**Low-profile warehouse transport AGV**

**Who needs it and why**
- Warehouses and assembly plants that move trays and cases between fixed stations. Staff now push carts. They want a long, low driverless vehicle that carries the load on a fixed deck.

**Load**
- Payload 500 kg. Its centre lies up to 200 mm ahead of or behind the deck's middle and up to 350 mm above the deck.
- The smallest load footprint is 250 x 250 mm.
- Loading area at least 1200 x 500 mm, no more than 275 mm above the floor.

**Size and mass**
- At most 1700 mm long and 670 mm wide, over everything that sticks out.
- Turns on the spot inside a 1.9 m circle.
- Empty mass at most 190 kg.

**Driving**
- At least 0.7 m/s when laden, and starts fully laden on a 3 % ramp.
- Keeps its grip over dips and bumps of 8 mm under a drive wheel.
- At least 20 mm free under the body, also in such a dip.
- 48 V supply, 800 W of drive power, 8 hours on one charge, plugged in by hand.

**Site**
- Dry indoor concrete, sometimes dusty.
- Follows the magnetic floor tape and reads the RFID floor cards already laid. Also takes commands from a radio handset.

**Stopping**
- Stops within 0.5 m once it detects an obstacle ahead.
- Has an emergency stop, and can be pushed away when its main battery is dead.

**Service**
- Battery, fuses and electronics can be reached from above, with the vehicle on its wheels.

**Volume and maker**
- 200 a year.
- We build industrial vehicles. We cut, form, machine, weld, coat and assemble in house, and buy castings, forgings, mouldings, gears, circuit boards and standard parts from regular suppliers.

**Design reasoning**

**1. What the load and floor ask of the wheels**

I estimate 150 kg empty. Adding up the pieces gives nearer 167 kg, so I size for 667 kg gross.

- Laden start on the ramp: 667 x 9.81 x (0.02 rolling + 0.03 slope) + 667 x 0.3 m/s² = 527 N. That is 265 N and 20 N·m on each 150 mm drive wheel.
- The brief lets the load sit 200 mm off the middle; I size for 250 mm from the drive axle.

**2. Turning a long vehicle in 1.9 m**

A steered wheel at the nose and a fixed axle near the tail would swing the nose about 1.27 m from the turning centre, a circle of over 2.5 m. Two drive wheels amidships turn the vehicle about its middle. The furthest point is then the tail's safety edge, 230 mm across and 811 mm back: √(230² + 811²) = 843 mm, a 1.69 m circle. The drive track is 410 mm, with two swivel casters ahead and two behind.

**3. Keeping weight on the drive tyres without springs**

With six wheels fixed to one frame, an 8 mm dip leaves a drive tyre hanging. I weigh three remedies:

- *Sprung drive wheels.* A spring set for the laden 1350 N would lift the empty vehicle, which has only about 820 N a side. Set for the empty 380 N, the tyre grips 0.6 x 380 = 228 N, short of 265 N.
- *One rocker a side, joining front caster and drive wheel, with a fixed rear caster.* With the load aft, the tyre keeps about 630 N. On dust (friction 0.36) it grips 227 N, again short.
- *Two linked rockers a side.* This is the choice. The rear caster's rocker presses on the front rocker's tail through a link.

By the levers, tyre load = 220/300 of the front caster's + (140/295 x 400/300) of the rear one's, so about 0.7 of both wherever the load lies. A side of 3270 N gives the tyre about 1350 N, which grips 810 N, or 485 N on dust.

Rubber buffers end the travel after 5 mm at the front toe and 13 mm at the tail. The tyre then follows a 10 mm dip and a 13 mm crest.

**4. Rockers and pivots**

- Rockers are 15 mm S355 plate. At the front pivot, 1570 N on the caster, 230 mm from the pivot block's edge, bends a 74 mm wide arm: 361 N·m / 2775 mm³ = 130 MPa.
- Each rocker turns on a hardened 16 mm pin in two flanged bronze bushes. At the front pivot about 2550 N acts up to 55 mm inboard of the pivot's middle, so the inner bush takes 2550 x (55 + 29.5) / 59 = 3650 N, or 9 MPa on 16 x 25 mm.
- The pin sits in two cheeks that hang from the side rail, the inner one on a stub of closed tube.

**5. Fitting the drives between the wheels**

From the gearbox's face to the centreline there are 104 mm, and the motor alone is 148 mm long. It therefore lies lengthwise, ahead of a right-angle 30:1 gearbox.

- Speed: 3000 / 30 = 100 rpm, or 0.785 m/s.
- Torque: 1.27 x 30 x 0.9 = 34 N·m rated and 68 N·m peak, against 20 N·m needed. The gearbox takes 44 and 70 N·m.
- Two 6205 bearings in a milled C45 carrier take the wheel load, so the gearbox shaft carries torque only. The outboard bearing sees 1450 x 78.5 / 35 = 3250 N. With a 14 kN rating that is (14 / 3.25)³ = 80 million turns, about 13,000 h at full speed and load, before side forces.

**6. A deck 246 mm high that carries 500 kg**

The load goes from a 5 mm deck plate through two 40 x 20 x 2 stringers and eight posts into a ladder of 40 x 40 x 3 tube, then to four pivots.

- Stringer, 200 mm footprint between cross members 380 mm apart: 2453 x (380/4 − 200/8) = 172 N·m / 2.03 cm³ = 85 MPa.
- Cross member with the whole load on it: 2453 N x 120 mm / 4.1 cm³ at its screw holes = 72 MPa.
- Side rail, loaded 190 mm behind the axle: 340 N·m / 4.1 cm³ at the nearest screw hole = 83 MPa.

Battery and power electronics sit low, on a 5 mm base plate hung from the ladder. The shell carries no payload: the deck sheet passes 1 mm over its lip.

**7. Stopping, power and cables**

- A 48 V, 40 Ah pack holds 1920 Wh. At an estimated mean of 200 W it lasts 9.6 h.
- Three infrared sensors look ahead and two astern. A safety edge on the tail gives 45 mm, and should give 1.2 times the stop. At 1 m/s², backing at 0.3 m/s would take 0.3² / 2 + 0.04 s x 0.3 = 57 mm to stop. The drivers therefore hold it to 0.2 m/s: 0.2² / 2 + 0.04 s x 0.2 = 28 mm, which asks 34 mm of the edge; to be tested laden.
- The motor brakes hold 2 x 1.3 x 30 / 0.075 = 1040 N, against 196 N on the ramp. A key switch and a 24 V, 2 Ah standby battery release them: 2 Ah / 0.6 A = 3.3 h.
- Power runs inside the right side rail and the tail's signals inside the left one. Each motor's cables have a free bend for the rocker's swing.

**8. Making 200 a year**

- *Frame and deck (S235):* sawn tube, laser-cut plate and turned posts, welded and powder coated. Pivot bores are reamed after welding, because welding moves them.
- *Rockers:* plasma cut, with every hole drilled in a jig.
- *Carriers, hub shafts, wheel centres:* milled or turned from stock. The hub shaft's journal and gearbox bore share a chucking, so that they run true.
- *Tyres:* TPU moulded on ductile iron centres.
- *Shell:* thermoformed ABS, which needs one hollow tool, 1° of draft and rounded edges. Injection tooling for a 1430 mm part doesn't suit 200 a year.
- *Trays and brackets:* laser cut and bent.
- *Bought:* casters, gearboxes, motors, drivers, bearings, bushes, buffers, pack, sensors and switches.

**9. Assembly and service**

1. Weld, ream, tap and coat the frame; add the safety edge.
2. Weld and bush the rockers, and hang them on their pins.
3. Build each drive unit; dowel and screw it under its rocker. Fit links, motors and casters.
4. Fit floor sensors, tail panel, fuse shelf, electronics and controller; lay the harness.
5. Strap in the battery.
6. Lower the shell, screw down its brackets and push its plugs home through the open top.
7. Lower the deck, fit four M8 screws and cover them with flush plugs.

For service, the plugs and screws come out from above. Eye bolts in the deck's bosses lift it off, and battery, fuses and power electronics lie open.

**10. Check against the brief**

- Payload 500 kg: 130 MPa in the rockers, which yield at 355, and an estimated 90 MPa in the deck plate on 200 x 200 mm, which yields at 235: met for a still load. The welds' fatigue life isn't shown and has to be worked out; to be tested at 750 kg.
- Load centre: all six wheels stay loaded by estimate, also in an emergency stop; to be tested.
- Loading area 1340 x 554 mm, with steel under 1306 x 520 mm of it, 246 mm high: met.
- Length 1542 mm, width 600 mm: met.
- Turning circle 1.69 m: met for size. Swinging the casters round is tight: at worst the tyres give an estimated 298 N·m against 291 needed. To be tested; if the tyres slip, it needs casters that swing round more easily.
- Mass 150 to 167 kg: met on estimate; to be weighed.
- Speed 0.785 m/s, ramp start at 20 of 34 N·m: met.
- 8 mm dips and bumps: met, with 10 and 13 mm.
- Clearance: 26 mm level and 21 mm with the rockers on their dip stops, before treads and frame give under load. That margin is thin; to be tested laden. Under 20 mm, shorter hangers must raise the base plate.
- 48 V, 2 x 400 W, and a tail socket for charging by hand: met. Eight hours: to be tested, also with an aged pack.
- Tape, floor cards and handset: sensor, reader and radio fitted; to be tested on site.
- Stop ahead: 0.785² / 2 + 0.1 s x 0.785 = 0.39 m: met by calculation on the level; to be tested. On a dusty descent it isn't shown, as explained below.
- Emergency stop: a latching button on the tail is fitted, but its stopping distance is open (see below). Access from above: met, once four screws free the deck.
- Pushing with a dead battery: the brakes can be released; the push needed to turn the 30:1 gearboxes is to be tested.

Weak spots, all still open:

- The infrared sensors are not rated to protect people. Staff share these routes, so their protection is missed. Before release the vehicle must get a safety scanner in its nose, wired to the safety relay; its place, its opening in the shell and its effect on the 0.39 m stop have to be worked out.
- The frame stands on four pivots, so a floor twisted between left and right is left to the flex of frame and tyres. How much twist unloads a drive tyre has to be worked out, and the buyer must be asked how flat the floor is.
- On a dusty 3 % descent, an emergency stop at 1.6 m/s² would ask 667 x 1.6 + 196 = 1263 N and slide the tyres, so it ramps down at 1 m/s². The relay cuts the drives and closes the brakes after 1 s, because after 0.6 s the vehicle would still be moving; if a driver fails, those 0.4 s lengthen the stop by about 0.3 m, and the vehicle can run 0.785 m before the brakes close. That misses the 0.5 m, so a speed monitor must close them sooner. Like the obstacle stop, the ramp asks 667 x 1 + 196 = 863 N, and with the load at its worst place the tyres give an estimated 2 x 0.36 x 1210 = 871 N: too close to rely on until tested laden on such a ramp. If they slide, the vehicle must brake more gently on ramps, and drive slower there to still stop in time.
- A hard sideways blow from a kerb can yield the pivot stubs' weld corners locally. The stubs need a thicker wall or gussets, sized for the hardest blow, which the buyer has yet to name.

The model doesn't have the safety scanner, the speed monitor or the stronger stubs yet.

design.py (build123d, millimetres) builds the pieces and their assembly, and ends with product, the parts list, where each made piece names the folder of its shop programs. Its other words: bodies: what moves as one, the first standing still; joins: how the copies of a body hold; joints: a tree, each at 0 in the pose drawn; holds_by: the pair that keeps a setting, or hand, or load; stops: copies that meet at the end of a range; loops: pins that close a linkage; couples: gears, screws, belts and cables; rolls: how it runs on the floor; cables: drawn only; order: each copy with the way it comes from, and how far; show: about six seconds of the product at work; along: threaded on before the wire is fixed; carries: the load of its use; yearly: how many are made in a year; spec: the ratings, loads, sizes and flows of such a product; turn: leaves its place by turning; drives: what moves each axis; tools: tool points with their payload; unit: two parts of one bought reducer or screw. Part 1 of 4:

FILE: design.py
"""Low-profile tape-guided transport AGV for 500 kg: two drive wheels, each equalised by two rockers with the front and the rear caster of its side, and a fixed deck.

The nose points to -y, the vehicle's left is +x, and the origin lies on the floor under the drive axle.
"""

import math

from build123d import *


SIDES = (1, -1)
UP = (Align.CENTER, Align.CENTER, Align.MIN)
DOWN = (Align.CENTER, Align.CENTER, Align.MAX)
CLEAR = {3: 3.4, 4: 4.5, 5: 5.5, 6: 6.6, 8: 9}  # ISO 273 medium
PITCH = {3: 0.5, 4: 0.7, 5: 0.8, 6: 1, 8: 1.25, 10: 1.5, 12: 1.75}  # ISO 261 coarse
CORE = {4: 3.3, 5: 4.2, 6: 5, 8: 6.8, 10: 8.5, 12: 10.2}  # tap drills
CLINCH_HOLE, CLINCH_D, CLINCH_H = 5.4, 7.9, 2  # self-clinching nuts M4
RIVET_HOLE, RIVET_HEAD, RIVET_RISE, RIVET_L, RIVET_THREAD_L, RIVET_NECK = 7, 10, 1, 12, 5.5, 5.6  # M5 blind rivet nuts in the tubes
SLOT_L = 9  # slots for M5 take up the play of bent and welded pieces
LEAD_IN = 0.5
SMALL_WASHER_T, PIVOT_WASHER_T = 1, 3  # ISO 7089 M5, DIN 7349 M6
STRIP_CORNER = 4  # free corners of bent strips

# ---------------------------------------------------------------- shell
LENGTH, WIDTH = 1430, 600
SKIRT_Z, TOP_Z = 34, 238
NOSE_Y, TAIL_Y = -LENGTH / 2, LENGTH / 2
NOSE_R, NOSE_CORNER, TAIL_CORNER, SHOULDER = 800, 110, 50, 18
WALL = 4.5
DRAFT = 1  # the walls lean in to leave the tool
LEAN = math.tan(math.radians(DRAFT))
NOTCH_Y, NOTCH_L, NOTCH_H, NOTCH_RAMP = -420, 188, 16, 16
STEP_Y, STEP_H, STEP_RAMP = 500, 23, 16
LIP_INSET, LIP_SLOPE, LIP_BLEND, LIP_CORNER, LIP_H = 5, 80, 6, 30, 1  # the top is open under the deck, inside a raised lip
PLATEAU_H, PLATEAU_R = 18, 8  # the lip is the foot of a formed plateau, which one level cut takes off

SENSOR_X, SENSOR_Z = (-185, 0, 185), 61
SENSOR_RING, SENSOR_RING_H, SENSOR_LENS, SENSOR_DOME = 36, 9, 28, 7
SENSOR_DEEP = 52
M30, M30_HOLE = 30, 30.5  # M30 x 1.5 barrels of sensors and button, IEC 60947-5-2
BUTTON_Z, BUTTON_HEAD, BUTTON_HEAD_H, BUTTON_CAP = 176, 40, 4, 22
BUTTON_DEEP, BUTTON_TRAVEL = 34, 3
LAMP_GROUP_X, LAMP_PITCH, LAMP_Z = 128, 24.5, 162
LAMP_X = [s * (LAMP_GROUP_X + k * LAMP_PITCH) for s in SIDES for k in (-1, 0, 1)]
LAMP_D, LAMP_HOLE, LAMP_HEAD, LAMP_HEAD_H, LAMP_LENS, LAMP_DOME = 12, 12.2, 14, 2, 10, 1.5
LAMP_DEEP, LAMP_SOCKET = 24, 2
STOP_Z, STOP_D, STOP_HOLE, STOP_DEEP, STOP_TRAVEL = 190, 22, 22.25, 47, 5  # 22 mm button, IEC 60947-5-1
RELEASE_X, RELEASE_LUG_Y, RELEASE_LUG_HOLE = 80, 11.5, 4  # 22 mm key switch for the brakes, beside the stop button
START_X = 145  # the start and reset button is on the tail, out of the vehicle's way ahead
JUNCTION_Y, JUNCTION_SIZE, JUNCTION_SCREWS = -640, (130, 40, 24), 100
MOUNT_T, MOUNT_W, MOUNT_DROP = 2, 130, 14  # the junction box hangs from the nose's top flange
MOUNT_LINE = [(-51, MOUNT_DROP + MOUNT_T / 2), (-38, MOUNT_DROP + MOUNT_T / 2), (-38, MOUNT_T / 2), (16, MOUNT_T / 2)]
JUNCTION_Z = TOP_Z - WALL - MOUNT_DROP - MOUNT_T

# ---------------------------------------------------------------- deck
DECK_HALF, DECK_NOSE_Y, DECK_TAIL_Y = 277, -680, 660
DECK_NOSE_CORNER, DECK_TAIL_CORNER, SHEET_T = 70, 15, 6  # the sheet is too long for the router, and keeps its square cut edge
DECK_GAP = 2  # over the shell, which carries no load
DECK_T, DECK_INSET = 5, 17
DECK_Z = TOP_Z + DECK_GAP - DECK_T
STRINGER_X, STRINGER_W, STRINGER_WALL, STRINGER_R, STRINGER_L = 115, 20, 2, 4, 1170  # EN 10219 40 x 20 x 2; 500 kg on 200 x 200 stress the deck to 90 MPa
BOSS_D, BOSS_H, BOSS_FLANGE, BOSS_FLANGE_T, BOSS_SOCKET, BOSS_SOCKET_H, BOSS_LEAD = 34, 30, 45, 6, 26, 9, 1
LIFT_THREAD, EYE_HOLE = 12, 36  # with the deck screw out, an eye bolt DIN 580 M12 seats on the boss with all its 20.5 of thread, and its ring turns clear of plate and sheet
PLUG_HOLE, PLUG_D = 48, 48.8  # flush plugs of the deck's own sheet lie on the plate, and hide the four screws

# ---------------------------------------------------------------- frame
TUBE, TUBE_WALL, TUBE_R = 40, 3, 5  # EN 10219 40 x 40 x 3
BASE_Z, BASE_T = 27, 5
FLOOR_Z = BASE_Z + BASE_T
SPINE_HALF, SPINE_Y = 95, (-598, 720)  # the front casters swivel 5 clear of it
WINGS = [(178, (212, 468)), (128, (-216, -164))]  # half width, front and back: under the battery, and under the hangers beside the motors
BASE_CORNER, BASE_NOTCH_R, DRAIN_D = 12, 6, 6
CASTER_H, CASTER_D, CASTER_W, CASTER_TREAD, CASTER_SHOULDER, CASTER_TRAIL = 107, 75, 76, 28, 6, 30
CASTER_PLATE, CASTER_HOLES, CASTER_PLATE_T = (130, 105), (105, 80), 6
REAR_CASTER_X, REAR_CASTER_Y = 217, 535  # it swivels 7 clear of the skirt
FRONT_CASTER_X, FRONT_CASTER_Y = 175, -520
CASTERS = [(s * x, y) for x, y in ((FRONT_CASTER_X, FRONT_CASTER_Y), (REAR_CASTER_X, REAR_CASTER_Y)) for s in SIDES]
LADDER_Z = 155
LADDER_MID, LADDER_TOP = LADDER_Z + TUBE / 2, LADDER_Z + TUBE
RAIL_X, CROSS_PITCH = 255, 380
CROSS_Y = [k * CROSS_PITCH for k in (-1.5, -0.5, 0.5, 1.5)]
MID_Y, END_Y = CROSS_Y[2:]
RAIL_L, CROSS_L, HANGER_L = 2 * END_Y + TUBE, 2 * RAIL_X - TUBE, LADDER_Z - FLOOR_Z
RAIL_HOLE_Y, RAIL_HOLE = 465, 25  # the long cables run inside the side rails
TUBE_PLUG_HEAD, TUBE_PLUG_DEEP, TUBE_PLUG_HOLE = 5, 13, 14
HANGER_X, MOTOR_HANGER_X = 70, 102
HANGERS = [(s * x, y) for x, y in ((HANGER_X, MID_Y), (MOTOR_HANGER_X, -MID_Y), (HANGER_X, END_Y), (HANGER_X, -END_Y)) for s in SIDES]
POST_X, POST_D, POST_SHANK, POST_HOLE = 208, 34, 16, 16.5
POST_PILOT, POST_PILOT_H, POST_LEAD, POST_TAP, POST_DRILL = BOSS_SOCKET - 2, BOSS_SOCKET_H - 1, 1.5, 19, 24  # the pilot's top seats an eye bolt DIN 580 M8
STRINGER_H = DECK_Z - LADDER_TOP
POST_H = STRINGER_H - BOSS_H
POSTS = [(s * POST_X, y) for y in CROSS_Y for s in SIDES]
DECK_SCREWS = [(x, y) for x, y in POSTS if abs(y) == END_Y]
SEAT_ON_FRAME = LADDER_TOP + RIVET_RISE
BRACKET_T, BRACKET_W, BRACKET_H, BRACKET_Y = 3, 80, 23, (-520, -170, 170, 520)  # bonded inside the flanks, so that no screw bears on the formed wall
BRACKET_REACH = WIDTH / 2 - WALL - (SEAT_ON_FRAME - SKIRT_Z) * LEAN - RAIL_X - BRACKET_T / 2
BRACKET_LINE = [(-14, BRACKET_T / 2), *((BRACKET_REACH - z * LEAN, z) for z in (BRACKET_T / 2, BRACKET_H))]
BUMPER_Y, BUMPER_L, BUMPER_LEG, BUMPER_WALL = 726, 460, 40, 4  # an angle 40 x 40 x 4 on the base plate's end, behind the shell
EDGE_Z, EDGE_W, EDGE_RAIL_H, EDGE_H = 50, 35, 14, 85  # the safety edge on it stands 56 beyond stop button and key, and gives 45
EDGE_FEET, EDGE_FOOT, EDGE_CAP_T = 20, (11, 8, 65), 3  # pitch; width, depth and flank angle of a foot
EDGE_SCREW_X, EDGE_TAP, EDGE_LEAD_X, EDGE_GLAND, EDGE_GLAND_HOLE = (-180, 0, 180), 12, 205, (10, 12), 12
TIE_BASE, TIE_W, TIE_T = (19, 19, 5), 3.6, 1

# ---------------------------------------------------------------- drive units
WHEEL_D, WHEEL_W, TRACK, TREAD_T, TREAD_R = 150, 50, 410, 8, 3
AXLE_Z = WHEEL_D / 2
CENTRE_D, RIM_T, WEB_T, WEB_Z, WEB_R = WHEEL_D - 2 * TREAD_T, 9, 12, -5, 0.8
WHEEL_BORE, WHEEL_BOLTS, WHEEL_PCD = 32, 6, 46
CARRIER_X, CARRIER_W, CARRIER_L, CARRIER_H = 140, 72, 100, 2 * (CASTER_H - AXLE_Z)
CARRIER_SCREWS, CARRIER_TAP, CARRIER_DRILL = (40, 76), 18, 23
DOWEL_D, DOWEL_L, DOWEL_DEEP, DOWEL_HOLE = 8, 20, 12, 8.2  # ISO 2338
BEARING_BORE, BEARING_OD, BEARING_W, BEARING_SPLIT = 25, 52, 15, 33.6  # 6205-2RS, ISO 15
JOURNAL_D = BEARING_BORE + 0.015  # 0/-0.013, which is 25 k6 to ISO 286: tight in the inner rings
CIRCLIP_EDGE, CIRCLIP_T, GROOVE_D, GROOVE_W = 5, 2, 55, 2.15  # DIN 472 for a 52 bore
SPACER_D, SPACER_BORE, SPACER_L = 32, 25.1, 20
STACK_L = 2 * BEARING_W + SPACER_L
SEAT_DEPTH, SHOULDER_D, OUTER_SPACER_D = CIRCLIP_EDGE + CIRCLIP_T + STACK_L + 0.1, 46, BEARING_OD - 0.2
FLANGE, PILOT_D, PILOT_H, FLANGE_PCD, OUTPUT_D, OUTPUT_L = 60, 50, 3, 70, 14, 35  # 60 mm servo flange
FLANGE_PITCH = FLANGE_PCD / math.sqrt(2)
PILOT_BORE, PILOT_DEPTH, FLANGE_CBORE, FLANGE_CBORE_H = PILOT_D + 0.05, 4, 10, 10
KEY_W, KEY_P9, KEY_T1, KEY_T2 = 5, 4.97, 3, 2.3  # DIN 6885 A 5 x 5, tight in the shaft
OUTPUT_KEY, MOTOR_KEY = (25, 20.5), (20, 18)  # length and middle
GEARBOX_X = CARRIER_X - CARRIER_W / 2
JOURNAL_X = CARRIER_X + CARRIER_W / 2 - CIRCLIP_EDGE - CIRCLIP_T
HUB_FLANGE_D, HUB_FLANGE_T, HUB_PILOT, HUB_PILOT_H, HUB_ROOT_R = 60, 10, WHEEL_BORE - 0.04, 8, 3
HUB_FACE = TRACK / 2 + WEB_Z - JOURNAL_X
HUB_TAIL, HUB_BORE_L, HUB_RELIEF_D = STACK_L + 11, 36, 19
HUB_THREAD_PITCH, UNDERCUT_D, UNDERCUT_W, UNDERCUT_Z = 1.5, 22.6, 3.15, 0.5 - STACK_L  # M25 x 1.5
LOCKNUT_D, LOCKNUT_H = 38, 9
RATIO, MOTOR_NM, MOTOR_RPM, GEAR_EFFICIENCY = 30, 1.27, 3000, 0.9
ANGLE_X, MOTOR_Y = 66, -55  # from the gearbox's face to the motor's axis, and to the motor's face
MOTOR_X = GEARBOX_X - ANGLE_X
STATOR_L, BRAKE_L, ENCODER_L, MOTOR_SHAFT_L, MOTOR_FLANGE_T = 88, 36, 24, 30, 8
POWER_POD, BRAKE_POD, ENCODER_POD = (0, 70), (-13, 106), (13, 136)  # keyed plugs on top: left of the motor's axis, behind its face
POD_SIZE = (12, 16, 18)

# ---------------------------------------------------------------- rockers
# On each side a front rocker carries caster and drive unit, and a rear rocker carries the other caster and presses on the front one's tail through a link.
# The frame rests on four pivots 695 apart, and each tyre carries about 70 % of what the two casters of its side carry, wherever the load lies, in a dip or on a crest.
PIVOT_Y, REAR_PIVOT_Y, LINK_Y, ROCKER_T, ROCKER_R = -300, 395, 100, 15, 10
PIVOTS = [(s, y) for s in SIDES for y in (PIVOT_Y, REAR_PIVOT_Y)]
ROCKER_TOP = CASTER_H + ROCKER_T
BLOCK_SIDE, CHEEK_T, CHEEK_R, END_PLAY = 40, 8, 4, 1
PIVOT_Z = CASTER_H - BLOCK_SIDE / 2
BUSH_BORE, BUSH_OD, BUSH_L, BUSH_FLANGE, BUSH_T = 16, 22, 25, 28, 3  # ISO 2795
STUB_L, STUB_VENT = 45, 8  # a stub on the side rail carries the inner cheek
STUB_X = RAIL_X - TUBE / 2 - STUB_L
INNER_CHEEK_X, OUTER_CHEEK_X = STUB_X - CHEEK_T / 2, RAIL_X + TUBE / 2 + CHEEK_T / 2
PIVOT_X, PIVOT_L = (INNER_CHEEK_X + OUTER_CHEEK_X) / 2, OUTER_CHEEK_X - INNER_CHEEK_X - CHEEK_T - 2 * BUSH_T - END_PLAY
PIN_D, PIN_L, PIN_TAP, PIN_DRILL = BUSH_BORE - 0.06, OUTER_CHEEK_X - INNER_CHEEK_X, 17, 21
SPIGOT_HOLE, SPIGOT_D, SPIGOT_L = 12, 11.95, CHEEK_T - 1
CHEEK_FOOT, CHEEK_HEAD, INNER_CHEEK_H, OUTER_CHEEK_H = 22, 32, 114, 100  # half widths, and heights over the pivot
LINK_W, LINK_T, LINK_BUSH_BORE, LINK_BUSH_OD, LINK_BUSH_L = 25, 16, 12, 16, 18  # the bushes stand 1 proud of each face, and float 1 each way on their screws
LINK_PIN_D, LINK_PIN_L, LINK_THREAD, LINK_THREAD_L, LINK_NECK, LINK_HEAD = 11.96, 20, 10, 16, (7.9, 3), (18, 8, 6)  # shoulder screw ISO 7379 12 f9 x 20
LUG_SIDE, LUG_L = 30, 25
LINK_LOW, LINK_HIGH, LINK_IN_X = CASTER_H - LUG_SIDE / 2, ROCKER_TOP + LUG_SIDE / 2, CARRIER_X + CARRIER_W / 2
LINK_PITCH, LINK_X, LINK_OUT_X = LINK_HIGH - LINK_LOW, LINK_IN_X + LINK_PIN_L / 2, LINK_IN_X + LINK_PIN_L
ARM_IN_X, ARM_OUT_X, ARM_FULL, FLARE_Y, REAR_FLARE_Y = LINK_OUT_X, RAIL_X + 15, 40, -400, 470  # an arm keeps its full width 40 past its pivot, and flares out to its caster
TAIL_W, TAIL_ROOT_Y, NOSE_TIP_Y = 36, 75, 75  # the front rocker's tail and the rear one's nose lie either side of the link
GUARD_X = 290  # the rear rocker's edge keeps a knocked skirt off its caster
BUFFER_D, BUFFER_H, BUFFER_STUD, BUFFER_R = 30, 20, 13, 4
STOP_PAD_Y, STOP_PAD = (-540, 565), (30, 40, 8)  # under both ends of the side rails
BUFFERS = [(RAIL_X, STOP_PAD_Y[0]), (LINK_IN_X - TAIL_W / 2, MID_Y), (RAIL_X, STOP_PAD_Y[1])]  # the front rocker's toe and tail, the rear one's toe
BUFFER_GAPS = (LADDER_Z - STOP_PAD[2] - ROCKER_TOP - BUFFER_H, LADDER_Z - ROCKER_TOP - BUFFER_H)
ROCK = [round(math.degrees(gap / (y - PIVOT_Y + math.copysign(BUFFER_D / 2 - BUFFER_R, y))), 2) for gap, (_, y) in zip(BUFFER_GAPS, BUFFERS)]  # the tyre follows a dip of 10 and a crest of 13

# ---------------------------------------------------------------- battery and electrics
PACK_SIZE, PACK_Y, TRAY_T = (300, 240, 150), 340, 2  # between the rear rockers
PACK_Z, PACK_BACK = FLOOR_Z + TRAY_T, PACK_Y + PACK_SIZE[1] / 2
PACK_PLUG_X, PACK_CHARGE_X, PACK_CAN_X, PACK_SOCKET_Z = -41, -5, 32, 150
TRAY_L, TRAY_LIP, STRAP_W, STRAP_SCREWS = 346, 20, 56, (330, 30)
TRAY_HALF, STRAP_HALF = PACK_SIZE[1] / 2 + 2, PACK_SIZE[0] / 2 + 2
TRAY_LINE = [(-TRAY_HALF, TRAY_LIP), (-TRAY_HALF, TRAY_T / 2), (TRAY_HALF, TRAY_T / 2), (TRAY_HALF, TRAY_LIP)]
FOAM_SIZE, FOAM_PITCH, FOAM_SQUEEZED = (60, 50, 6), 230, 4.1  # by the strap's corners, where it is stiff
STRAP_H = PACK_SIZE[2] + FOAM_SQUEEZED + TRAY_T / 2
STRAP_LINE = [(-TRAY_L / 2, TRAY_T / 2), (-STRAP_HALF, TRAY_T / 2), (-STRAP_HALF, STRAP_H), (STRAP_HALF, STRAP_H), (STRAP_HALF, TRAY_T / 2), (TRAY_L / 2, TRAY_T / 2)]
PLATE_T, PLATE_SPACER, PLATE_CORNER, PLATE_Y = 3, 10, 8, -230
PLATE_FIELDS = [(310, 188), (200, 237)]  # width, and length ahead of its rear edge
PLATE_SCREWS = [(s * 85, y) for y in (-240, -457) for s in SIDES]
PLATE_TOP = FLOOR_Z + PLATE_SPACER + PLATE_T
DRIVER_X, DRIVER_Y, DRIVER_SIZE, DRIVER_SCREWS, DRIVER_PLUG_H = 130, -325, (140, 40, 96), 156, 14
DRIVER_PORTS = {"can": (-58, 16), "encoder": (-38, 18), "motor": (-10, 28), "supply": (24, 28), "logic": (52, 18)}  # place and width
EAR_T = 3  # mounting ears of bought units
POWER_Y, LOGIC_Y, DIN_L, DIN_SCREWS = -290, -400, 210, 140
DIN_W, DIN_FOOT, DIN_H, DIN_T = 35, 27, 7.5, 1  # top-hat rail, IEC 60715
CONTACTOR = (45, 78, 76)
DEVICES = {  # x, rail, and width, depth and height on it
    "K1": (-78, POWER_Y, CONTACTOR),
    "K2": (-31, POWER_Y, CONTACTOR),
    "precharge": (5, POWER_Y, (22.5, 78, 76)),
    "block": (41, POWER_Y, (46, 70, 48)),
    "chopper": (84, POWER_Y, (36, 78, 60)),
    "fuse": (-90, LOGIC_Y, (18, 82, 58)),
    "converter": (-52, LOGIC_Y, (52, 90, 55)),
    "terminals": (12, LOGIC_Y, (60, 60, 42)),
    "relay": (75, LOGIC_Y, (45, 99, 104)),
}
DIN_TOP = PLATE_TOP + DIN_H
CRADLE_T, CRADLE_W, CRADLE_Z, CRADLE_SCREW_X = 2, 200, 138, 78
CRADLE_HALF, CRADLE_RISE = MID_Y - TUBE / 2 - 3, SEAT_ON_FRAME - CRADLE_Z + CRADLE_T / 2
CRADLE_LINE = [(-MID_Y - 14, CRADLE_RISE), (-CRADLE_HALF, CRADLE_RISE), (-CRADLE_HALF, CRADLE_T / 2), (CRADLE_HALF, CRADLE_T / 2), (CRADLE_HALF, CRADLE_RISE), (MID_Y + 14, CRADLE_RISE)]
CRADLE_FLOOR = CRADLE_Z + CRADLE_T
COVER_W, COVER_H, COVER_HALF, COVER_SCREWS = 68, 32, 79, (182, 40)
COVER_LINE = [(-CRADLE_W / 2, CRADLE_T / 2), (-COVER_HALF, CRADLE_T / 2), (-COVER_HALF, COVER_H), (COVER_HALF, COVER_H), (COVER_HALF, CRADLE_T / 2), (CRADLE_W / 2, CRADLE_T / 2)]
BOARD_SIZE, BOARD_HOLE, STANDOFF_D, STANDOFF_L = (150, 100, 1.6), 3.2, 4.2, 10
BOARD_HOLES = [(x, e * y) for x, y in ((-69, 44), (0, 32), (69, 44)) for e in SIDES]
BOARD_Z = CRADLE_Z + STANDOFF_L
HEADER_Y, HEADER_PITCH, HEADER_H = 43, 2.5, 10  # JST XH
HEADERS = {  # x, row and ways: only plugs with the same pins fit each other's place
    "tape": (-54, -1, 5), "nose": (-31, -1, 8), "tail": (-6, -1, 9), "supply": (14, -1, 2), "relay": (34, -1, 7), "drives": (54, -1, 3), "reader": (-52, 1, 4), "radio": (-20, 1, 4),
}
RADIO_AT, RADIO_SIZE, RADIO_SCREWS = (-10, 125), (70, 44, 22), 84
GROMMET_AT, GROMMET_HOLE = (-78, 100), 12
READER_Y, READER_SIZE, READER_SCREWS = 108, (76, 76, 22), 88
READER_HOLE, WINDOW_SIZE, WINDOW_SCREWS = (104, 90), (140, 110, 8), (122, 80)
TAPE_Y, TAPE_Z, TAPE_SIZE, TAPE_SCREWS, TAPE_OUTLET_X = -634, 30, (210, 30, 20), 52, -97
TAPE_T, TAPE_BRACKET_W, TAPE_FOOT_Y = 3, 76, -535
TAPE_RISE = TAPE_Z + TAPE_SIZE[2] - FLOOR_Z + TAPE_T / 2
TAPE_LINE = [(TAPE_Y - TAPE_FOOT_Y - 14, TAPE_RISE), (-58, TAPE_RISE), (-58, TAPE_T / 2), (14, TAPE_T / 2)]
PANEL_Y, PANEL_T, PANEL_W, PANEL_H, PANEL_FITTING_Z, PANEL_SCREWS, PANEL_FOOT = 680, 3, 360, 112, 100, 170, 28
PANEL_LINE = [(-PANEL_FOOT - 14, PANEL_T / 2), (-PANEL_T / 2, PANEL_T / 2), (-PANEL_T / 2, PANEL_H)]
ISOLATOR_X, CHARGER_X, BUZZER_X = PACK_PLUG_X, 20, 64
TAIL_SENSOR_X = (150, -150)  # two more obstacle sensors look astern through the shell
PANEL_FITTINGS = [(ISOLATOR_X, 22, 18), (CHARGER_X, 20, 32), (BUZZER_X, 22, 20), *((x, M30, 40) for x in TAIL_SENSOR_X)]  # x, thread, hole in the shell
ISOLATOR_SIZE, POLE_PITCH, CHARGE_PITCH = (54, 54, 48), 22, 6
SHELF_Y, SHELF_SIZE = 580, (176, 96, 3)  # fuses and tail plugs lie right under the deck
SHELF_TOP = SEAT_ON_FRAME + SHELF_SIZE[2]
HOLDER_SCREWS, HOLDER_SIZE, TAIL_BOX_SIZE = 74, (54, 26, 30), (54, 50, 30)
MAIN_FUSE_X, CHARGE_FUSE_X, TAIL_BOX_X = PACK_PLUG_X - POLE_PITCH / 2, PACK_CHARGE_X - CHARGE_PITCH / 2, 44
TAIL_PLUG, TAIL_PLUG_PITCH, TAIL_PLUG_Z = (12, 16), 32, SHELF_TOP + 23
CHARGE_RELAY_AT = (8, 618)
RESERVE_Y, RESERVE_SIZE, RESERVE_SCREWS = 505, (150, 56, 40), 170  # the battery that lifts the brakes of a dead vehicle


# ================================================================ shared shapes
def grid(across, along, x=0, y=0):
    return [(x + s * across / 2, y + e * along / 2) for e in SIDES for s in SIDES]


def pair(across, x=0, y=0):
    return [(x + s * across / 2, y) for s in SIDES]


def plan(half, nose_y, tail_y, nose_corner, tail_corner, z=0):
    """An outline with a bowed nose, concentric with the shell's."""
    radius = NOSE_R - (nose_y - NOSE_Y)
    y = nose_y + radius - math.sqrt(radius**2 - half**2)
    with BuildSketch(Plane.XY.offset(z)) as outline:
        with BuildLine():
            ThreePointArc((-half, y), (0, nose_y), (half, y))
            Polyline((half, y), (half, tail_y), (-half, tail_y), (-half, y))
        make_face()
        fillet(outline.vertices().group_by(Axis.Y)[0], nose_corner)
        fillet(outline.vertices().group_by(Axis.Y)[-1], tail_corner)
    return outline.sketch


def bent(line, thickness, plane):
    """The section of a bent sheet along its middle line; the inside radius is one thickness."""
    with BuildSketch(plane) as section:
        with BuildLine():
            FilletPolyline(*line, radius=1.5 * thickness)
        trace(line_width=thickness)
    return section.sketch


def tube_section(plane, width=TUBE, height=TUBE, wall=TUBE_WALL, radius=TUBE_R):
    with BuildSketch(plane) as section:
        RectangleRounded(width, height, radius)
        RectangleRounded(width - 2 * wall, height - 2 * wall, radius - wall, mode=Mode.SUBTRACT)
    return section.sketch


def rims(part, diameter, *heights):
    """The circular edges of one diameter round the z axis, at the given heights."""
    circles = part.edges().filter_by(GeomType.CIRCLE)
    return [e for e in circles if abs(2 * e.radius - diameter) < 0.001 and any((e.arc_center - Vector(0, 0, z)).length < 0.001 for z in heights)]


def on_nose(x, z):
    """A place on the outside of the nose, with z along its normal."""
    radius = NOSE_R - (z - SKIRT_Z) * LEAN
    y = math.sqrt(radius**2 - x**2)
    return Plane((x, NOSE_Y + NOSE_R - y, z), (y, x, 0), (x, -y, radius * LEAN)).location


def on_tail(x, z):
    return Plane((x, TAIL_Y - (z - SKIRT_Z) * LEAN, z), (-1, 0, 0), (0, 1, LEAN)).location


# ================================================================ shell and deck
def skin(wall, low):
    """The solid body that lies a wall's thickness under the outside of the shell as it is formed, from the height low."""
    inset, top = wall + (low - SKIRT_Z) * LEAN, TOP_Z - wall
    foot = LIP_INSET + wall * math.tan(math.radians(LIP_SLOPE / 2))
    with BuildPart() as body:
        extrude(plan(WIDTH / 2 - inset, NOSE_Y + inset, TAIL_Y - inset, NOSE_CORNER - inset, TAIL_CORNER - inset, low), amount=top - low, taper=DRAFT)
        fillet(body.edges().group_by(Axis.Z)[-1], SHOULDER - wall)
        extrude(plan(DECK_HALF - foot, DECK_NOSE_Y + foot, DECK_TAIL_Y - foot, DECK_NOSE_CORNER - foot, LIP_CORNER - foot, top), amount=PLATEAU_H, taper=90 - LIP_SLOPE)
        fillet(body.edges().group_by(Axis.Z)[-1], PLATEAU_R - wall)
        fillet(body.faces().filter_by(Axis.Z).sort_by(Axis.Z)[-2].inner_wires()[0].edges(), LIP_BLEND + wall)
    return body.part


def skirt_notches(below):
    """The side notch and the tail step, seen from the side; their ramps run on under the skirt."""
    low, notch, step = SKIRT_Z - below, SKIRT_Z + NOTCH_H, SKIRT_Z + STEP_H
    run, end = below * NOTCH_RAMP / NOTCH_H, NOTCH_Y + NOTCH_L
    with BuildSketch(Plane.YZ) as notches:
        Polygon((NOTCH_Y - run, low), (end + run, low), (end - NOTCH_RAMP, notch), (NOTCH_Y + NOTCH_RAMP, notch), align=None)
        Polygon((STEP_Y - below * STEP_RAMP / STEP_H, low), (LENGTH, low), (LENGTH, step), (STEP_Y + STEP_RAMP, step), align=None)
    return notches.sketch


NOSE_HOLES = [*((on_nose(x, SENSOR_Z), M30_HOLE) for x in SENSOR_X), (on_nose(0, BUTTON_Z), M30_HOLE), *((on_nose(x, LAMP_Z), LAMP_HOLE) for x in LAMP_X)]
TAIL_HOLES = [(on_tail(RELEASE_X, STOP_Z) * Pos(0, RELEASE_LUG_Y), RELEASE_LUG_HOLE), *((on_tail(x, STOP_Z), STOP_HOLE) for x in (0, RELEASE_X)), (on_tail(START_X, STOP_Z), M30_HOLE),
              *((on_tail(x, PANEL_FITTING_Z), d) for x, _, d in PANEL_FITTINGS)]


def make_shell():
    with BuildPart() as shell:
        add(skin(0, SKIRT_Z))
        add(skin(WALL, SKIRT_Z - 5), mode=Mode.SUBTRACT)
        split(bisect_by=Plane.XY.offset(TOP_Z + LIP_H), keep=Keep.BOTTOM)
        extrude(skirt_notches(5), amount=WIDTH, both=True, mode=Mode.SUBTRACT)
        for place, d in NOSE_HOLES + TAIL_HOLES:
            with Locations(place):
                Cylinder(d / 2, 3 * WALL, mode=Mode.SUBTRACT)
    return shell.part


def make_deck_sheet():
    with BuildPart() as sheet:
        extrude(plan(DECK_HALF, DECK_NOSE_Y, DECK_TAIL_Y, DECK_NOSE_CORNER, DECK_TAIL_CORNER), amount=SHEET_T)
        with Locations(*DECK_SCREWS):
            Hole(PLUG_HOLE / 2)
    return sheet.part


def make_deck_plug():
    with BuildPart() as plug:
        Cylinder(PLUG_D / 2, SHEET_T, align=UP)
    return plug.part


def make_deck_plate():
    with BuildPart() as plate:
        extrude(plan(DECK_HALF - DECK_INSET, DECK_NOSE_Y + DECK_INSET, DECK_TAIL_Y - DECK_INSET, DECK_NOSE_CORNER - DECK_INSET, LIP_CORNER - DECK_INSET), amount=DECK_T)
        with Locations(*DECK_SCREWS):
            Hole(EYE_HOLE / 2)
    return plate.part


def make_deck_stringer():
    # Stitch welded under the plate; it bears on all four cross members.
    with BuildPart() as stringer:
        extrude(tube_section(Plane.XZ, STRINGER_W, STRINGER_H, STRINGER_WALL, STRINGER_R), amount=STRINGER_L / 2, both=True)
    return stringer.part


def make_deck_boss():
    # Its top is the seat of the deck screw, or of an eye bolt; its socket goes over the post's pilot.
    with BuildPart() as boss:
        Cylinder(BOSS_FLANGE / 2, BOSS_FLANGE_T, align=DOWN)
        Cylinder(BOSS_D / 2, BOSS_H, align=DOWN)
        with Locations((0, 0, -BOSS_H)):
            Cylinder(BOSS_SOCKET / 2, BOSS_SOCKET_H, align=UP, mode=Mode.SUBTRACT)
        chamfer(rims(boss, BOSS_SOCKET, -BOSS_H), BOSS_LEAD)
        Hole(LIFT_THREAD / 2)
    return boss.part


# ================================================================ frame
PANEL_TAPS = pair(PANEL_SCREWS, y=PANEL_Y - PANEL_FOOT)
UNIT_TAPS = [*pair(HOLDER_SCREWS, *CHARGE_RELAY_AT), *pair(RESERVE_SCREWS, y=RESERVE_Y)]
BASE_TAPS = [*PLATE_SCREWS, *grid(*STRAP_SCREWS, y=PACK_Y), *PANEL_TAPS, *grid(*WINDOW_SCREWS, y=READER_Y), *pair(TAPE_SCREWS, y=TAPE_FOOT_Y), *UNIT_TAPS]  # M5
CRADLE_SCREWS, SHELF_SCREWS = grid(2 * CRADLE_SCREW_X, 2 * MID_Y), pair(2 * CRADLE_SCREW_X, y=END_Y)


def make_side_rail():
    # One rail serves both sides: its cable leaves by the front hole, and is drawn through by the rear one.
    with BuildPart() as rail:
        extrude(tube_section(Plane.XZ), amount=RAIL_L / 2, both=True)
        with Locations(*[(0, y, TUBE / 2) for y in BRACKET_Y]):
            Hole(RIVET_HOLE / 2, 2 * TUBE_WALL)
        with Locations(*[Location((-TUBE / 2, e * RAIL_HOLE_Y, 0), (0, -90, 0)) for e in SIDES]):
            Hole(RAIL_HOLE / 2, 2 * TUBE_WALL)
    return rail.part


def make_cross_member():
    with BuildPart() as member:
        extrude(tube_section(Plane.YZ), amount=CROSS_L / 2, both=True)
        with Locations(*pair(2 * POST_X)):
            Hole(POST_HOLE / 2)
        with Locations(*[(s * CRADLE_SCREW_X, 0, TUBE / 2) for s in SIDES]):
            Hole(RIVET_HOLE / 2, 2 * TUBE_WALL)
    return member.part


def make_pivot_stub():
    # Welded all round, with the flares at the rail's corners filled; the rated load stresses it to 35 MPa, and a knock of 1100 N on the tyre's side to 110.
    with BuildPart() as stub:
        extrude(tube_section(Plane.XY), amount=STUB_L)
    return stub.part


def make_hanger():
    with BuildPart() as hanger:
        extrude(tube_section(Plane.XY), amount=HANGER_L)
    return hanger.part


def make_base_plate():
    with BuildPart() as plate:
        with BuildSketch() as outline:
            for half, (front, back) in ((SPINE_HALF, SPINE_Y), *WINGS):
                with Locations((0, (front + back) / 2)):
                    Rectangle(2 * half, back - front)
            fillet(outline.vertices(), BASE_CORNER)
            with Locations((0, READER_Y)):
                RectangleRounded(*READER_HOLE, BASE_NOTCH_R, mode=Mode.SUBTRACT)
        extrude(amount=BASE_T)
        for spots, d in ((HANGERS, DRAIN_D), (BASE_TAPS, 5)):
            with Locations(*spots):
                Hole(d / 2)
    return plate.part


def make_stop_pad():
    with BuildPart() as pad:
        with BuildSketch():
            RectangleRounded(*STOP_PAD[:2], CHEEK_R)
        extrude(amount=-STOP_PAD[2])
    return pad.part


BUMPER_HOLES = [*((x, CLEAR[5]) for x in EDGE_SCREW_X), (-EDGE_LEAD_X, EDGE_GLAND_HOLE)]


def make_bumper_bar():
    # Its heel lies on the x axis, and its flat leg points along y.
    with BuildPart() as bar:
        with BuildSketch(Plane.YZ):
            Rectangle(BUMPER_LEG, BUMPER_WALL, align=Align.MIN)
            Rectangle(BUMPER_WALL, BUMPER_LEG, align=Align.MIN)
        extrude(amount=BUMPER_L / 2, both=True)
        for x, d in BUMPER_HOLES:
            with Locations(Location((x, 0, EDGE_Z - FLOOR_Z), (90, 0, 0))):
                Hole(d / 2)
    return bar.part


def cheek(height, bore):
    """A plate that holds one end of a rocker's pin; the two of a pivot are reamed in line in the welded frame."""
    with BuildPart() as plate:
        with BuildSketch() as sketch:
            Polygon((-CHEEK_FOOT, -CHEEK_FOOT), (CHEEK_FOOT, -CHEEK_FOOT), (CHEEK_HEAD, height), (-CHEEK_HEAD, height), align=None)
            fillet(sketch.vertices(), CHEEK_R)
        extrude(amount=CHEEK_T / 2, both=True)
        Hole(bore / 2)
    return plate.part


def make_inner_cheek():
    # It caps the stub, and vents it.
    with BuildPart() as plate:
        add(cheek(INNER_CHEEK_H, SPIGOT_HOLE))
        with Locations((0, LADDER_MID - PIVOT_Z)):
            Hole(STUB_VENT / 2)
    return plate.part


def make_outer_cheek():
    return cheek(OUTER_CHEEK_H, BUSH_BORE)


def make_deck_post():
    # Its shank is welded in both walls of the cross member; with the deck off, four M8 eye bolts on the corner posts lift the vehicle.
    top = POST_H + POST_PILOT_H
    with BuildPart() as post:
        Cylinder(POST_D / 2, POST_H, align=UP)
        Cylinder(POST_PILOT / 2, top, align=UP)
        Cylinder(POST_SHANK / 2, TUBE, align=DOWN)
        with Locations((0, 0, top)):
            CounterBoreHole(CORE[8] / 2, 8 / 2, POST_TAP, POST_DRILL)
        chamfer(rims(post, POST_PILOT, top), POST_LEAD)
        chamfer(rims(post, POST_D, POST_H) + rims(post, POST_SHANK, -TUBE), LEAD_IN)
    return post.part


# ================================================================ drive unit
ROCKER_TAPS = [*grid(*CASTER_HOLES, FRONT_CASTER_X, FRONT_CASTER_Y), *BUFFERS[:2]]  # M8
REAR_ROCKER_TAPS = [*grid(*CASTER_HOLES, REAR_CASTER_X, REAR_CASTER_Y), BUFFERS[2]]  # M8
CARRIER_TAPS, DOWELS = grid(*CARRIER_SCREWS), [(0, e * CARRIER_SCREWS[1] / 2) for e in SIDES]
ROCKER_HOLES = [(CARRIER_X + x, y, d) for spots, d in ((CARRIER_TAPS, CLEAR[8]), (DOWELS, DOWEL_HOLE)) for x, y in spots]


def rocker_plate(corners, taps, holes=()):
    """Drawn for the left side, from the axle; the same plate turned over serves the right."""
    with BuildPart() as rocker:
        with BuildSketch() as outline:
            Polygon(*corners, align=None)
            fillet(outline.vertices(), ROCKER_R)
        extrude(amount=ROCKER_T / 2, both=True)
        with Locations(*taps):
            Hole(8 / 2)
        for x, y, d in holes:
            with Locations((x, y)):
                Hole(d / 2)
    return rocker.part


def make_rocker():
    pad_in, pad_front, pad_back = FRONT_CASTER_X - CASTER_PLATE[0] / 2, FRONT_CASTER_Y - CASTER_PLATE[1] / 2, FRONT_CASTER_Y + CASTER_PLATE[1] / 2
    knee, tail, wheel = PIVOT_Y + ARM_FULL, MID_Y + BUFFER_D / 2, -WHEEL_D / 2 - ROCKER_R
    outer = [(ARM_OUT_X, pad_front), (ARM_OUT_X, knee), (LINK_IN_X, wheel), (LINK_IN_X, tail)]
    inner = [(LINK_IN_X - TAIL_W, tail), (LINK_IN_X - TAIL_W, TAIL_ROOT_Y), (GEARBOX_X, CARRIER_L / 2), (GEARBOX_X, -CARRIER_L / 2 - 2 * ROCKER_R),
             (ARM_IN_X, knee), (ARM_IN_X, FLARE_Y), (pad_in, pad_back), (pad_in, pad_front)]
    return rocker_plate(outer + inner, ROCKER_TAPS, ROCKER_HOLES)


def make_rear_rocker():
    pad_in, pad_front, pad_back = REAR_CASTER_X - CASTER_PLATE[0] / 2, REAR_CASTER_Y - CASTER_PLATE[1] / 2, REAR_CASTER_Y + CASTER_PLATE[1] / 2
    outer = [(ARM_IN_X + TAIL_W, NOSE_TIP_Y), (ARM_OUT_X, REAR_PIVOT_Y - ARM_FULL), (ARM_OUT_X, REAR_FLARE_Y), (GUARD_X, pad_front), (GUARD_X, pad_back)]
    inner = [(pad_in, pad_back), (pad_in, pad_front), (ARM_IN_X, REAR_FLARE_Y), (ARM_IN_X, NOSE_TIP_Y)]
    return rocker_plate(outer + inner, REAR_ROCKER_TAPS)


def make_link_lug():
    # The screw's shoulder seats on z = 0. One is welded under the front rocker's tail, one on the rear rocker's nose.
    with BuildPart() as lug:
        Box(LUG_SIDE, LUG_SIDE, LUG_L, align=DOWN)
        Hole(LINK_THREAD / 2)
    return lug.part


def make_rocker_link():
    # The seats of its bushes are reamed H7.
    with BuildPart() as link:
        Box(LINK_PITCH + LINK_W, LINK_W, LINK_T)
        with Locations(*pair(LINK_PITCH)):
            Hole(LINK_BUSH_OD / 2)
        chamfer(link.edges().filter_by(GeomType.CIRCLE).group_by(Axis.Z)[-1], LEAD_IN)
    return link.part


def make_pivot_block():
    # Along z; the bushes' seat is reamed H7 once it is welded under the rocker.
    with BuildPart() as block:
        Box(BLOCK_SIDE, BLOCK_SIDE, PIVOT_L)
        Hole(BUSH_OD / 2)
        chamfer(rims(block, BUSH_OD, -PIVOT_L / 2, PIVOT_L / 2), LEAD_IN)
    return block.part


def make_pivot_pin():
    # z runs outboard from the shoulder that is drawn against the inner cheek; the outer thread takes a puller.
    with BuildPart() as pin:
        Cylinder(PIN_D / 2, PIN_L, align=UP)
        Cylinder(SPIGOT_D / 2, SPIGOT_L, align=DOWN)
        chamfer(rims(pin, PIN_D, 0, PIN_L) + rims(pin, SPIGOT_D, -SPIGOT_L), LEAD_IN)
        with Locations(Pos(0, 0, PIN_L), Location((0, 0, -SPIGOT_L), (180, 0, 0))):
            CounterBoreHole(CORE[6] / 2, 6 / 2, PIN_TAP, PIN_DRILL)
    return pin.part

def make_carrier():
    # x runs outboard along the axle; the bearing seat and the dowel holes are H7.
    top, outboard = CARRIER_H / 2, Plane.YZ.offset(CARRIER_W / 2)
    with BuildPart() as carrier:
        Box(CARRIER_W, CARRIER_L, CARRIER_H)
        with Locations(outboard):
            CounterBoreHole(SHOULDER_D / 2, BEARING_OD / 2, SEAT_DEPTH)
            with Locations((0, 0, -CIRCLIP_EDGE)):
                Cylinder(GROOVE_D / 2, GROOVE_W, align=DOWN, mode=Mode.SUBTRACT)
            with GridLocations(FLANGE_PITCH, FLANGE_PITCH, 2, 2):
                CounterBoreHole(CLEAR[5] / 2, FLANGE_CBORE / 2, FLANGE_CBORE_H)
        with Locations(Plane.YZ.offset(-CARRIER_W / 2)):
            Cylinder(PILOT_BORE / 2, PILOT_DEPTH, align=UP, mode=Mode.SUBTRACT)
        with Locations(*[(x, y, top) for x, y in CARRIER_TAPS]):
            CounterBoreHole(CORE[8] / 2, 8 / 2, CARRIER_TAP, CARRIER_DRILL)
        with Locations(*[(x, y, top) for x, y in DOWELS]):
            CounterBoreHole((DOWEL_D - 0.2) / 2, DOWEL_D / 2, DOWEL_DEEP, DOWEL_DEEP + 2)
        circles = carrier.edges().filter_by(GeomType.CIRCLE)
        mouths = [e for e in circles if abs(abs(e.arc_center.X) - CARRIER_W / 2) < 0.01 and e.radius > SHOULDER_D / 2]
        chamfer(mouths + [e for e in circles if abs(e.arc_center.Z - top) < 0.01], LEAD_IN)
    return carrier.part


def make_hub_shaft():
    # z runs outboard from the bearing's shoulder; the journal is ground to k6.
    flange = HUB_FACE - HUB_FLANGE_T
    with BuildPart() as shaft:
        Cylinder(BEARING_BORE / 2, HUB_TAIL, align=DOWN)
        Cylinder(JOURNAL_D / 2, -UNDERCUT_Z, align=DOWN)
        Cylinder(SPACER_D / 2, flange, align=UP)
        with Locations((0, 0, flange)):
            Cylinder(HUB_FLANGE_D / 2, HUB_FLANGE_T, align=UP)
        with Locations((0, 0, HUB_FACE)):
            Cylinder(HUB_PILOT / 2, HUB_PILOT_H, align=UP)
            with PolarLocations(WHEEL_PCD / 2, WHEEL_BOLTS):
                Hole(6 / 2, HUB_FLANGE_T)
        with BuildSketch(Plane.XY.offset(UNDERCUT_Z)):
            Circle(BEARING_BORE / 2)
            Circle(UNDERCUT_D / 2, mode=Mode.SUBTRACT)
        extrude(amount=-UNDERCUT_W, mode=Mode.SUBTRACT)
        with Locations((0, 0, HUB_FACE + HUB_PILOT_H)):
            CounterBoreHole(OUTPUT_D / 2, HUB_RELIEF_D / 2, HUB_FACE + HUB_PILOT_H + HUB_TAIL - HUB_BORE_L)
        fillet(rims(shaft, SPACER_D, flange), HUB_ROOT_R)
        chamfer(rims(shaft, BEARING_BORE, -HUB_TAIL), 1)
        chamfer(rims(shaft, HUB_PILOT, HUB_FACE + HUB_PILOT_H) + rims(shaft, HUB_FLANGE_D, flange, HUB_FACE) + rims(shaft, OUTPUT_D, -HUB_TAIL), LEAD_IN)
        with Locations((0, 0, -HUB_TAIL)):
            Box(OUTPUT_D / 2 + KEY_T2, KEY_W, HUB_BORE_L, align=(Align.MIN, Align.CENTER, Align.MIN), mode=Mode.SUBTRACT)
    return shaft.part


def bearing_spacer(bore, outside):
    with BuildPart() as spacer:
        Cylinder(outside / 2, SPACER_L, align=UP)
        Hole(bore / 2)
        chamfer(spacer.edges().filter_by(GeomType.CIRCLE), LEAD_IN)
    return spacer.part


def make_inner_spacer():
    return bearing_spacer(SPACER_BORE, SPACER_D)


def make_outer_spacer():
    return bearing_spacer(SHOULDER_D, OUTER_SPACER_D)


def make_wheel_centre():
    dish = CENTRE_D - 2 * RIM_T
    with BuildPart() as centre:
        Cylinder(CENTRE_D / 2, WHEEL_W)
        with Locations((0, 0, WEB_Z)):
            Cylinder(dish / 2, WHEEL_W, align=DOWN, mode=Mode.SUBTRACT)
        with Locations((0, 0, WEB_Z + WEB_T)):
            Cylinder(dish / 2, WHEEL_W, align=UP, mode=Mode.SUBTRACT)
        Hole(WHEEL_BORE / 2)
        fillet(rims(centre, dish, WEB_Z, WEB_Z + WEB_T), WEB_R)
        chamfer(rims(centre, WHEEL_BORE, WEB_Z) + rims(centre, dish, -WHEEL_W / 2, WHEEL_W / 2), 1)
        with PolarLocations(WHEEL_PCD / 2, WHEEL_BOLTS):
            Hole(CLEAR[6] / 2)
    return centre.part


def make_tyre():
    with BuildPart() as tyre:
        Cylinder(WHEEL_D / 2, WHEEL_W)
        fillet(tyre.edges().filter_by(GeomType.CIRCLE), TREAD_R)
        Hole(CENTRE_D / 2)
    return tyre.part


# ================================================================ trays and brackets
PLATE_NUTS = [*grid(2 * DRIVER_X, DRIVER_SCREWS, y=DRIVER_Y), *pair(DIN_SCREWS, y=POWER_Y), *pair(DIN_SCREWS, y=LOGIC_Y)]
SHELF_NUTS = [(x, SHELF_Y + e * HOLDER_SCREWS / 2) for x in (MAIN_FUSE_X, CHARGE_FUSE_X, TAIL_BOX_X) for e in SIDES]
CRADLE_NUTS = [*grid(*COVER_SCREWS), *pair(RADIO_SCREWS, *RADIO_AT)]


def drilled_strip(line, thickness, plane, width, *holes):
    """A strip bent along line, with its free corners rounded and upright holes given as (diameter, places)."""
    with BuildPart() as strip:
        extrude(bent(line, thickness, plane), amount=width / 2, both=True)
        ends = [plane.from_local_coords((*line[k], s * width / 2)) for k in (0, -1) for s in SIDES]
        fillet([e for e in strip.edges() if any((e @ 0.5 - end).length < 0.01 for end in ends)], STRIP_CORNER)
        for d, places in holes:
            with Locations(*places):
                Hole(d / 2)
    return strip.part


def make_shell_bracket():
    # Its slot lets the shell grow with heat.
    with BuildPart() as bracket:
        add(drilled_strip(BRACKET_LINE, BRACKET_T, Plane.XZ, BRACKET_W))
        with BuildSketch():
            SlotOverall(SLOT_L, CLEAR[5], rotation=90)
        extrude(amount=BRACKET_T, mode=Mode.SUBTRACT)
    return bracket.part


def make_junction_mount():
    return drilled_strip(MOUNT_LINE, MOUNT_T, Plane.YZ, MOUNT_W, (CLEAR[4], pair(JUNCTION_SCREWS)))


def make_fuse_shelf():
    with BuildPart() as shelf:
        with BuildSketch():
            with Locations((0, SHELF_Y)):
                RectangleRounded(*SHELF_SIZE[:2], PLATE_CORNER)
        extrude(amount=SHELF_SIZE[2])
        for spots, d in ((SHELF_SCREWS, CLEAR[5]), (SHELF_NUTS, CLINCH_HOLE)):
            with Locations(*spots):
                Hole(d / 2)
    return shelf.part


def make_battery_tray():
    return drilled_strip(TRAY_LINE, TRAY_T, Plane.YZ, TRAY_L, (CLEAR[5], grid(*STRAP_SCREWS)))


def make_battery_strap():
    return drilled_strip(STRAP_LINE, TRAY_T, Plane.XZ, STRAP_W, (CLEAR[5], grid(*STRAP_SCREWS)))


def make_strap_pad():
    with BuildPart() as pad:
        with BuildSketch():
            RectangleRounded(*FOAM_SIZE[:2], 4)
        extrude(amount=-FOAM_SIZE[2])
    return pad.part


def make_electronics_plate():
    with BuildPart() as plate:
        with BuildSketch() as outline:
            with Locations((0, PLATE_Y)):
                for width, length in PLATE_FIELDS:
                    Rectangle(width, length, align=(Align.CENTER, Align.MAX))
            fillet(outline.vertices(), PLATE_CORNER)
        extrude(amount=PLATE_T)
        with Locations(*PLATE_SCREWS):
            Hole(CLEAR[5] / 2)
        with Locations(*PLATE_NUTS):
            Hole(CLINCH_HOLE / 2)
    return plate.part


def make_controller_tray():
    with BuildPart() as tray:
        add(drilled_strip(CRADLE_LINE, CRADLE_T, Plane.YZ, CRADLE_W, (STANDOFF_D, BOARD_HOLES), (CLINCH_HOLE, CRADLE_NUTS), (GROMMET_HOLE, [GROMMET_AT])))
        with BuildSketch(Plane.XY.offset(CRADLE_RISE)):
            with Locations(*CRADLE_SCREWS):
                SlotOverall(SLOT_L, CLEAR[5], rotation=90)
        extrude(amount=CRADLE_T, both=True, mode=Mode.SUBTRACT)
    return tray.part


def make_controller_cover():
    return drilled_strip(COVER_LINE, CRADLE_T, Plane.XZ, COVER_W, (CLEAR[4], grid(*COVER_SCREWS)))


def make_controller_board():
    with BuildPart() as board:
        Box(*BOARD_SIZE, align=UP)
        with Locations(*BOARD_HOLES):
            Hole(BOARD_HOLE / 2)
    return board.part


def make_tape_bracket():
    # Aluminium, so that it doesn't bend the tape's field.
    return drilled_strip(TAPE_LINE, TAPE_T, Plane.YZ, TAPE_BRACKET_W, (CLEAR[5], pair(TAPE_SCREWS)), (CLEAR[4], pair(TAPE_SCREWS, y=TAPE_Y - TAPE_FOOT_Y)))


def make_reader_window():
    with BuildPart() as window:
        with BuildSketch():
            RectangleRounded(*WINDOW_SIZE[:2], 6)
        extrude(amount=WINDOW_SIZE[2])
        with GridLocations(*WINDOW_SCREWS, 2, 2):
            Hole(CLEAR[5] / 2)
        with Locations(*pair(READER_SCREWS)):
            Hole(4 / 2)
    return window.part


def make_rear_panel():
    with BuildPart() as panel:
        add(drilled_strip(PANEL_LINE, PANEL_T, Plane.YZ, PANEL_W, (CLEAR[5], pair(PANEL_SCREWS, y=-PANEL_FOOT))))
        for x, thread, _ in PANEL_FITTINGS:
            with Locations(Location((x, 0, PANEL_FITTING_Z - FLOOR_Z), (90, 0, 0))):
                Hole((thread + 0.3) / 2)
    return panel.part


# ================================================================ bought: fasteners and machine parts
CAP_HEAD = {3: (5.5, 2.5), 4: (7, 3), 5: (8.5, 4), 6: (10, 5), 8: (13, 6)}  # ISO 4762: head, key
BUTTON_HEAD_SCREW = {4: (7.6, 2.2, 2.5), 6: (10.5, 3.3, 4), 8: (14, 4.4, 5)}  # ISO 7380: head, its height, key
DECK_SCREW_L, DECK_SCREW_FLANGE = 35, (17.8, 1.5)  # ISO 7380-2 M8, whose head stays inside the deck plate's thickness


def screw(d, length, head, height, key, crown):
    with BuildPart() as body:
        Cylinder(head / 2, height, align=UP)
        fillet(body.edges().group_by(Axis.Z)[-1], crown)
        Cylinder(d / 2, length, align=DOWN)
        chamfer(body.edges().group_by(Axis.Z)[0], 0.1 * d)
        with BuildSketch(Plane.XY.offset(height)):
            RegularPolygon(key / 2, 6, major_radius=False)
        extrude(amount=-0.55 * height, mode=Mode.SUBTRACT)
    return body.part


def make_cap_screw(d, length):
    head, key = CAP_HEAD[d]
    return screw(d, length, head, d, key, 0.1 * d)


def make_button_screw(d, length):
    head, height, key = BUTTON_HEAD_SCREW[d]
    return screw(d, length, head, height, key, 0.8 * height)


def make_deck_screw():
    with BuildPart() as body:
        add(make_button_screw(8, DECK_SCREW_L))
        Cylinder(DECK_SCREW_FLANGE[0] / 2, DECK_SCREW_FLANGE[1], align=UP)
    return body.part


def make_link_screw():
    # The shoulder stands on z = 0, the thread points down.
    (neck, neck_l), (head, height, key) = LINK_NECK, LINK_HEAD
    with BuildPart() as body:
        with Locations((0, 0, LINK_PIN_L)):
            Cylinder(head / 2, height, align=UP)
        chamfer(body.edges().group_by(Axis.Z)[-1], 0.7)
        with BuildSketch(Plane.XY.offset(LINK_PIN_L + height)):
            RegularPolygon(key / 2, 6, major_radius=False)
        extrude(amount=-0.6 * height, mode=Mode.SUBTRACT)
        Cylinder(LINK_PIN_D / 2, LINK_PIN_L, align=UP)
        chamfer(body.edges().group_by(Axis.Z)[0], 0.3)
        Cylinder(neck / 2, neck_l, align=DOWN)
        with Locations((0, 0, -neck_l)):
            Cylinder(LINK_THREAD / 2, LINK_THREAD_L - neck_l, align=DOWN)
        chamfer(body.edges().group_by(Axis.Z)[0], 0.9)
    return body.part


def make_link_bush():
    with BuildPart() as bush:
        Cylinder(LINK_BUSH_OD / 2, LINK_BUSH_L)
        Hole(LINK_BUSH_BORE / 2)
        chamfer(bush.edges().filter_by(GeomType.CIRCLE), 0.4)
    return bush.part


def make_ring(bore, outside, height):
    """A washer, spacer or bearing ring."""
    with BuildPart() as ring:
        Cylinder(outside / 2, height, align=UP)
        Hole(bore / 2)
    return ring.part


def make_hex_nut(thread, flats, height):
    with BuildPart() as nut:
        with BuildSketch():
            RegularPolygon(flats / 2, 6, major_radius=False, rotation=30)
            Circle(thread / 2, mode=Mode.SUBTRACT)
        extrude(amount=height)
    return nut.part


def make_clinch_nut():
    with BuildPart() as nut:
        Cylinder(CLINCH_D / 2, CLINCH_H, align=UP)
        Cylinder(CLINCH_HOLE / 2, 0.9, align=DOWN)
        Hole(4 / 2)
    return nut.part


def make_dowel():
    with BuildPart() as dowel:
        Cylinder(DOWEL_D / 2, DOWEL_L, align=UP)
        chamfer(dowel.edges().filter_by(GeomType.CIRCLE), LEAD_IN)
    return dowel.part


def make_rivet_nut():
    # Once set, its neck also folds to a collar inside the tube
    with BuildPart() as nut:
        Cylinder(RIVET_HEAD / 2, RIVET_RISE, align=DOWN)
        Cylinder(RIVET_HOLE / 2, RIVET_RISE + RIVET_L, align=DOWN)
        chamfer(nut.edges().group_by(Axis.Z)[0], 0.4)
        CounterBoreHole(5 / 2, RIVET_NECK / 2, RIVET_RISE + RIVET_L - RIVET_THREAD_L)
    return nut.part


def make_circlip():
    outer, lug, gap = GROOVE_D / 2, 6.7, 7.6
    with BuildPart() as ring:
        with BuildSketch():
            Circle(outer)
            with Locations((0, -1)):
                Circle(outer - 3.7, mode=Mode.SUBTRACT)
            with Locations((0, -outer)):
                Rectangle(gap + 11, 2 * lug)
            Circle(outer, mode=Mode.INTERSECT)
            Rectangle(gap, 2 * outer, align=(Align.CENTER, Align.MAX), mode=Mode.SUBTRACT)
            with Locations(*pair(gap + 5, y=4.3 - outer)):
                Circle(2.5 / 2, mode=Mode.SUBTRACT)
        extrude(amount=CIRCLIP_T)
    return ring.part


def make_locknut():
    with BuildPart() as nut:
        Cylinder(LOCKNUT_D / 2, LOCKNUT_H, align=UP)
        chamfer(nut.edges().group_by(Axis.Z)[0], 1.7, (LOCKNUT_D - SPACER_D) / 2, reference=nut.faces().filter_by(GeomType.CYLINDER)[0])
        with PolarLocations(LOCKNUT_D / 2, 4):
            Box(4, 5, 2 * LOCKNUT_H, mode=Mode.SUBTRACT)
        Hole(BEARING_BORE / 2)
    return nut.part


def make_bush():
    with BuildPart() as bush:
        Cylinder(BUSH_OD / 2, BUSH_L - BUSH_T, align=DOWN)
        Cylinder(BUSH_FLANGE / 2, BUSH_T, align=UP)
        Hole(BUSH_BORE / 2)
        chamfer(rims(bush, BUSH_BORE, BUSH_T, BUSH_T - BUSH_L) + rims(bush, BUSH_OD, BUSH_T - BUSH_L), 0.4)
    return bush.part


def make_key(length):
    with BuildPart() as key:
        with BuildSketch():
            SlotOverall(length, KEY_W)
        extrude(amount=KEY_W)
        chamfer(key.edges().group_by(Axis.Z)[0] + key.edges().group_by(Axis.Z)[-1], 0.3)
    return key.part


def key_seat(middle):
    """The floor of a keyway in a 14 mm shaft along z."""
    return Pos(OUTPUT_D / 2 - KEY_T1, 0, middle) * Rot(0, 90, 0)


def make_buffer_plate():
    with BuildPart() as plate:
        Cylinder(BUFFER_D / 2, 2, align=DOWN)
        Cylinder(8 / 2, BUFFER_STUD, align=UP)
    return plate.part


def make_buffer_rubber():
    with BuildPart() as rubber:
        with Locations((0, 0, -2)):
            Cylinder(BUFFER_D / 2, BUFFER_H - 2, align=DOWN)
        fillet(rubber.edges().group_by(Axis.Z)[0], BUFFER_R)
    return rubber.part
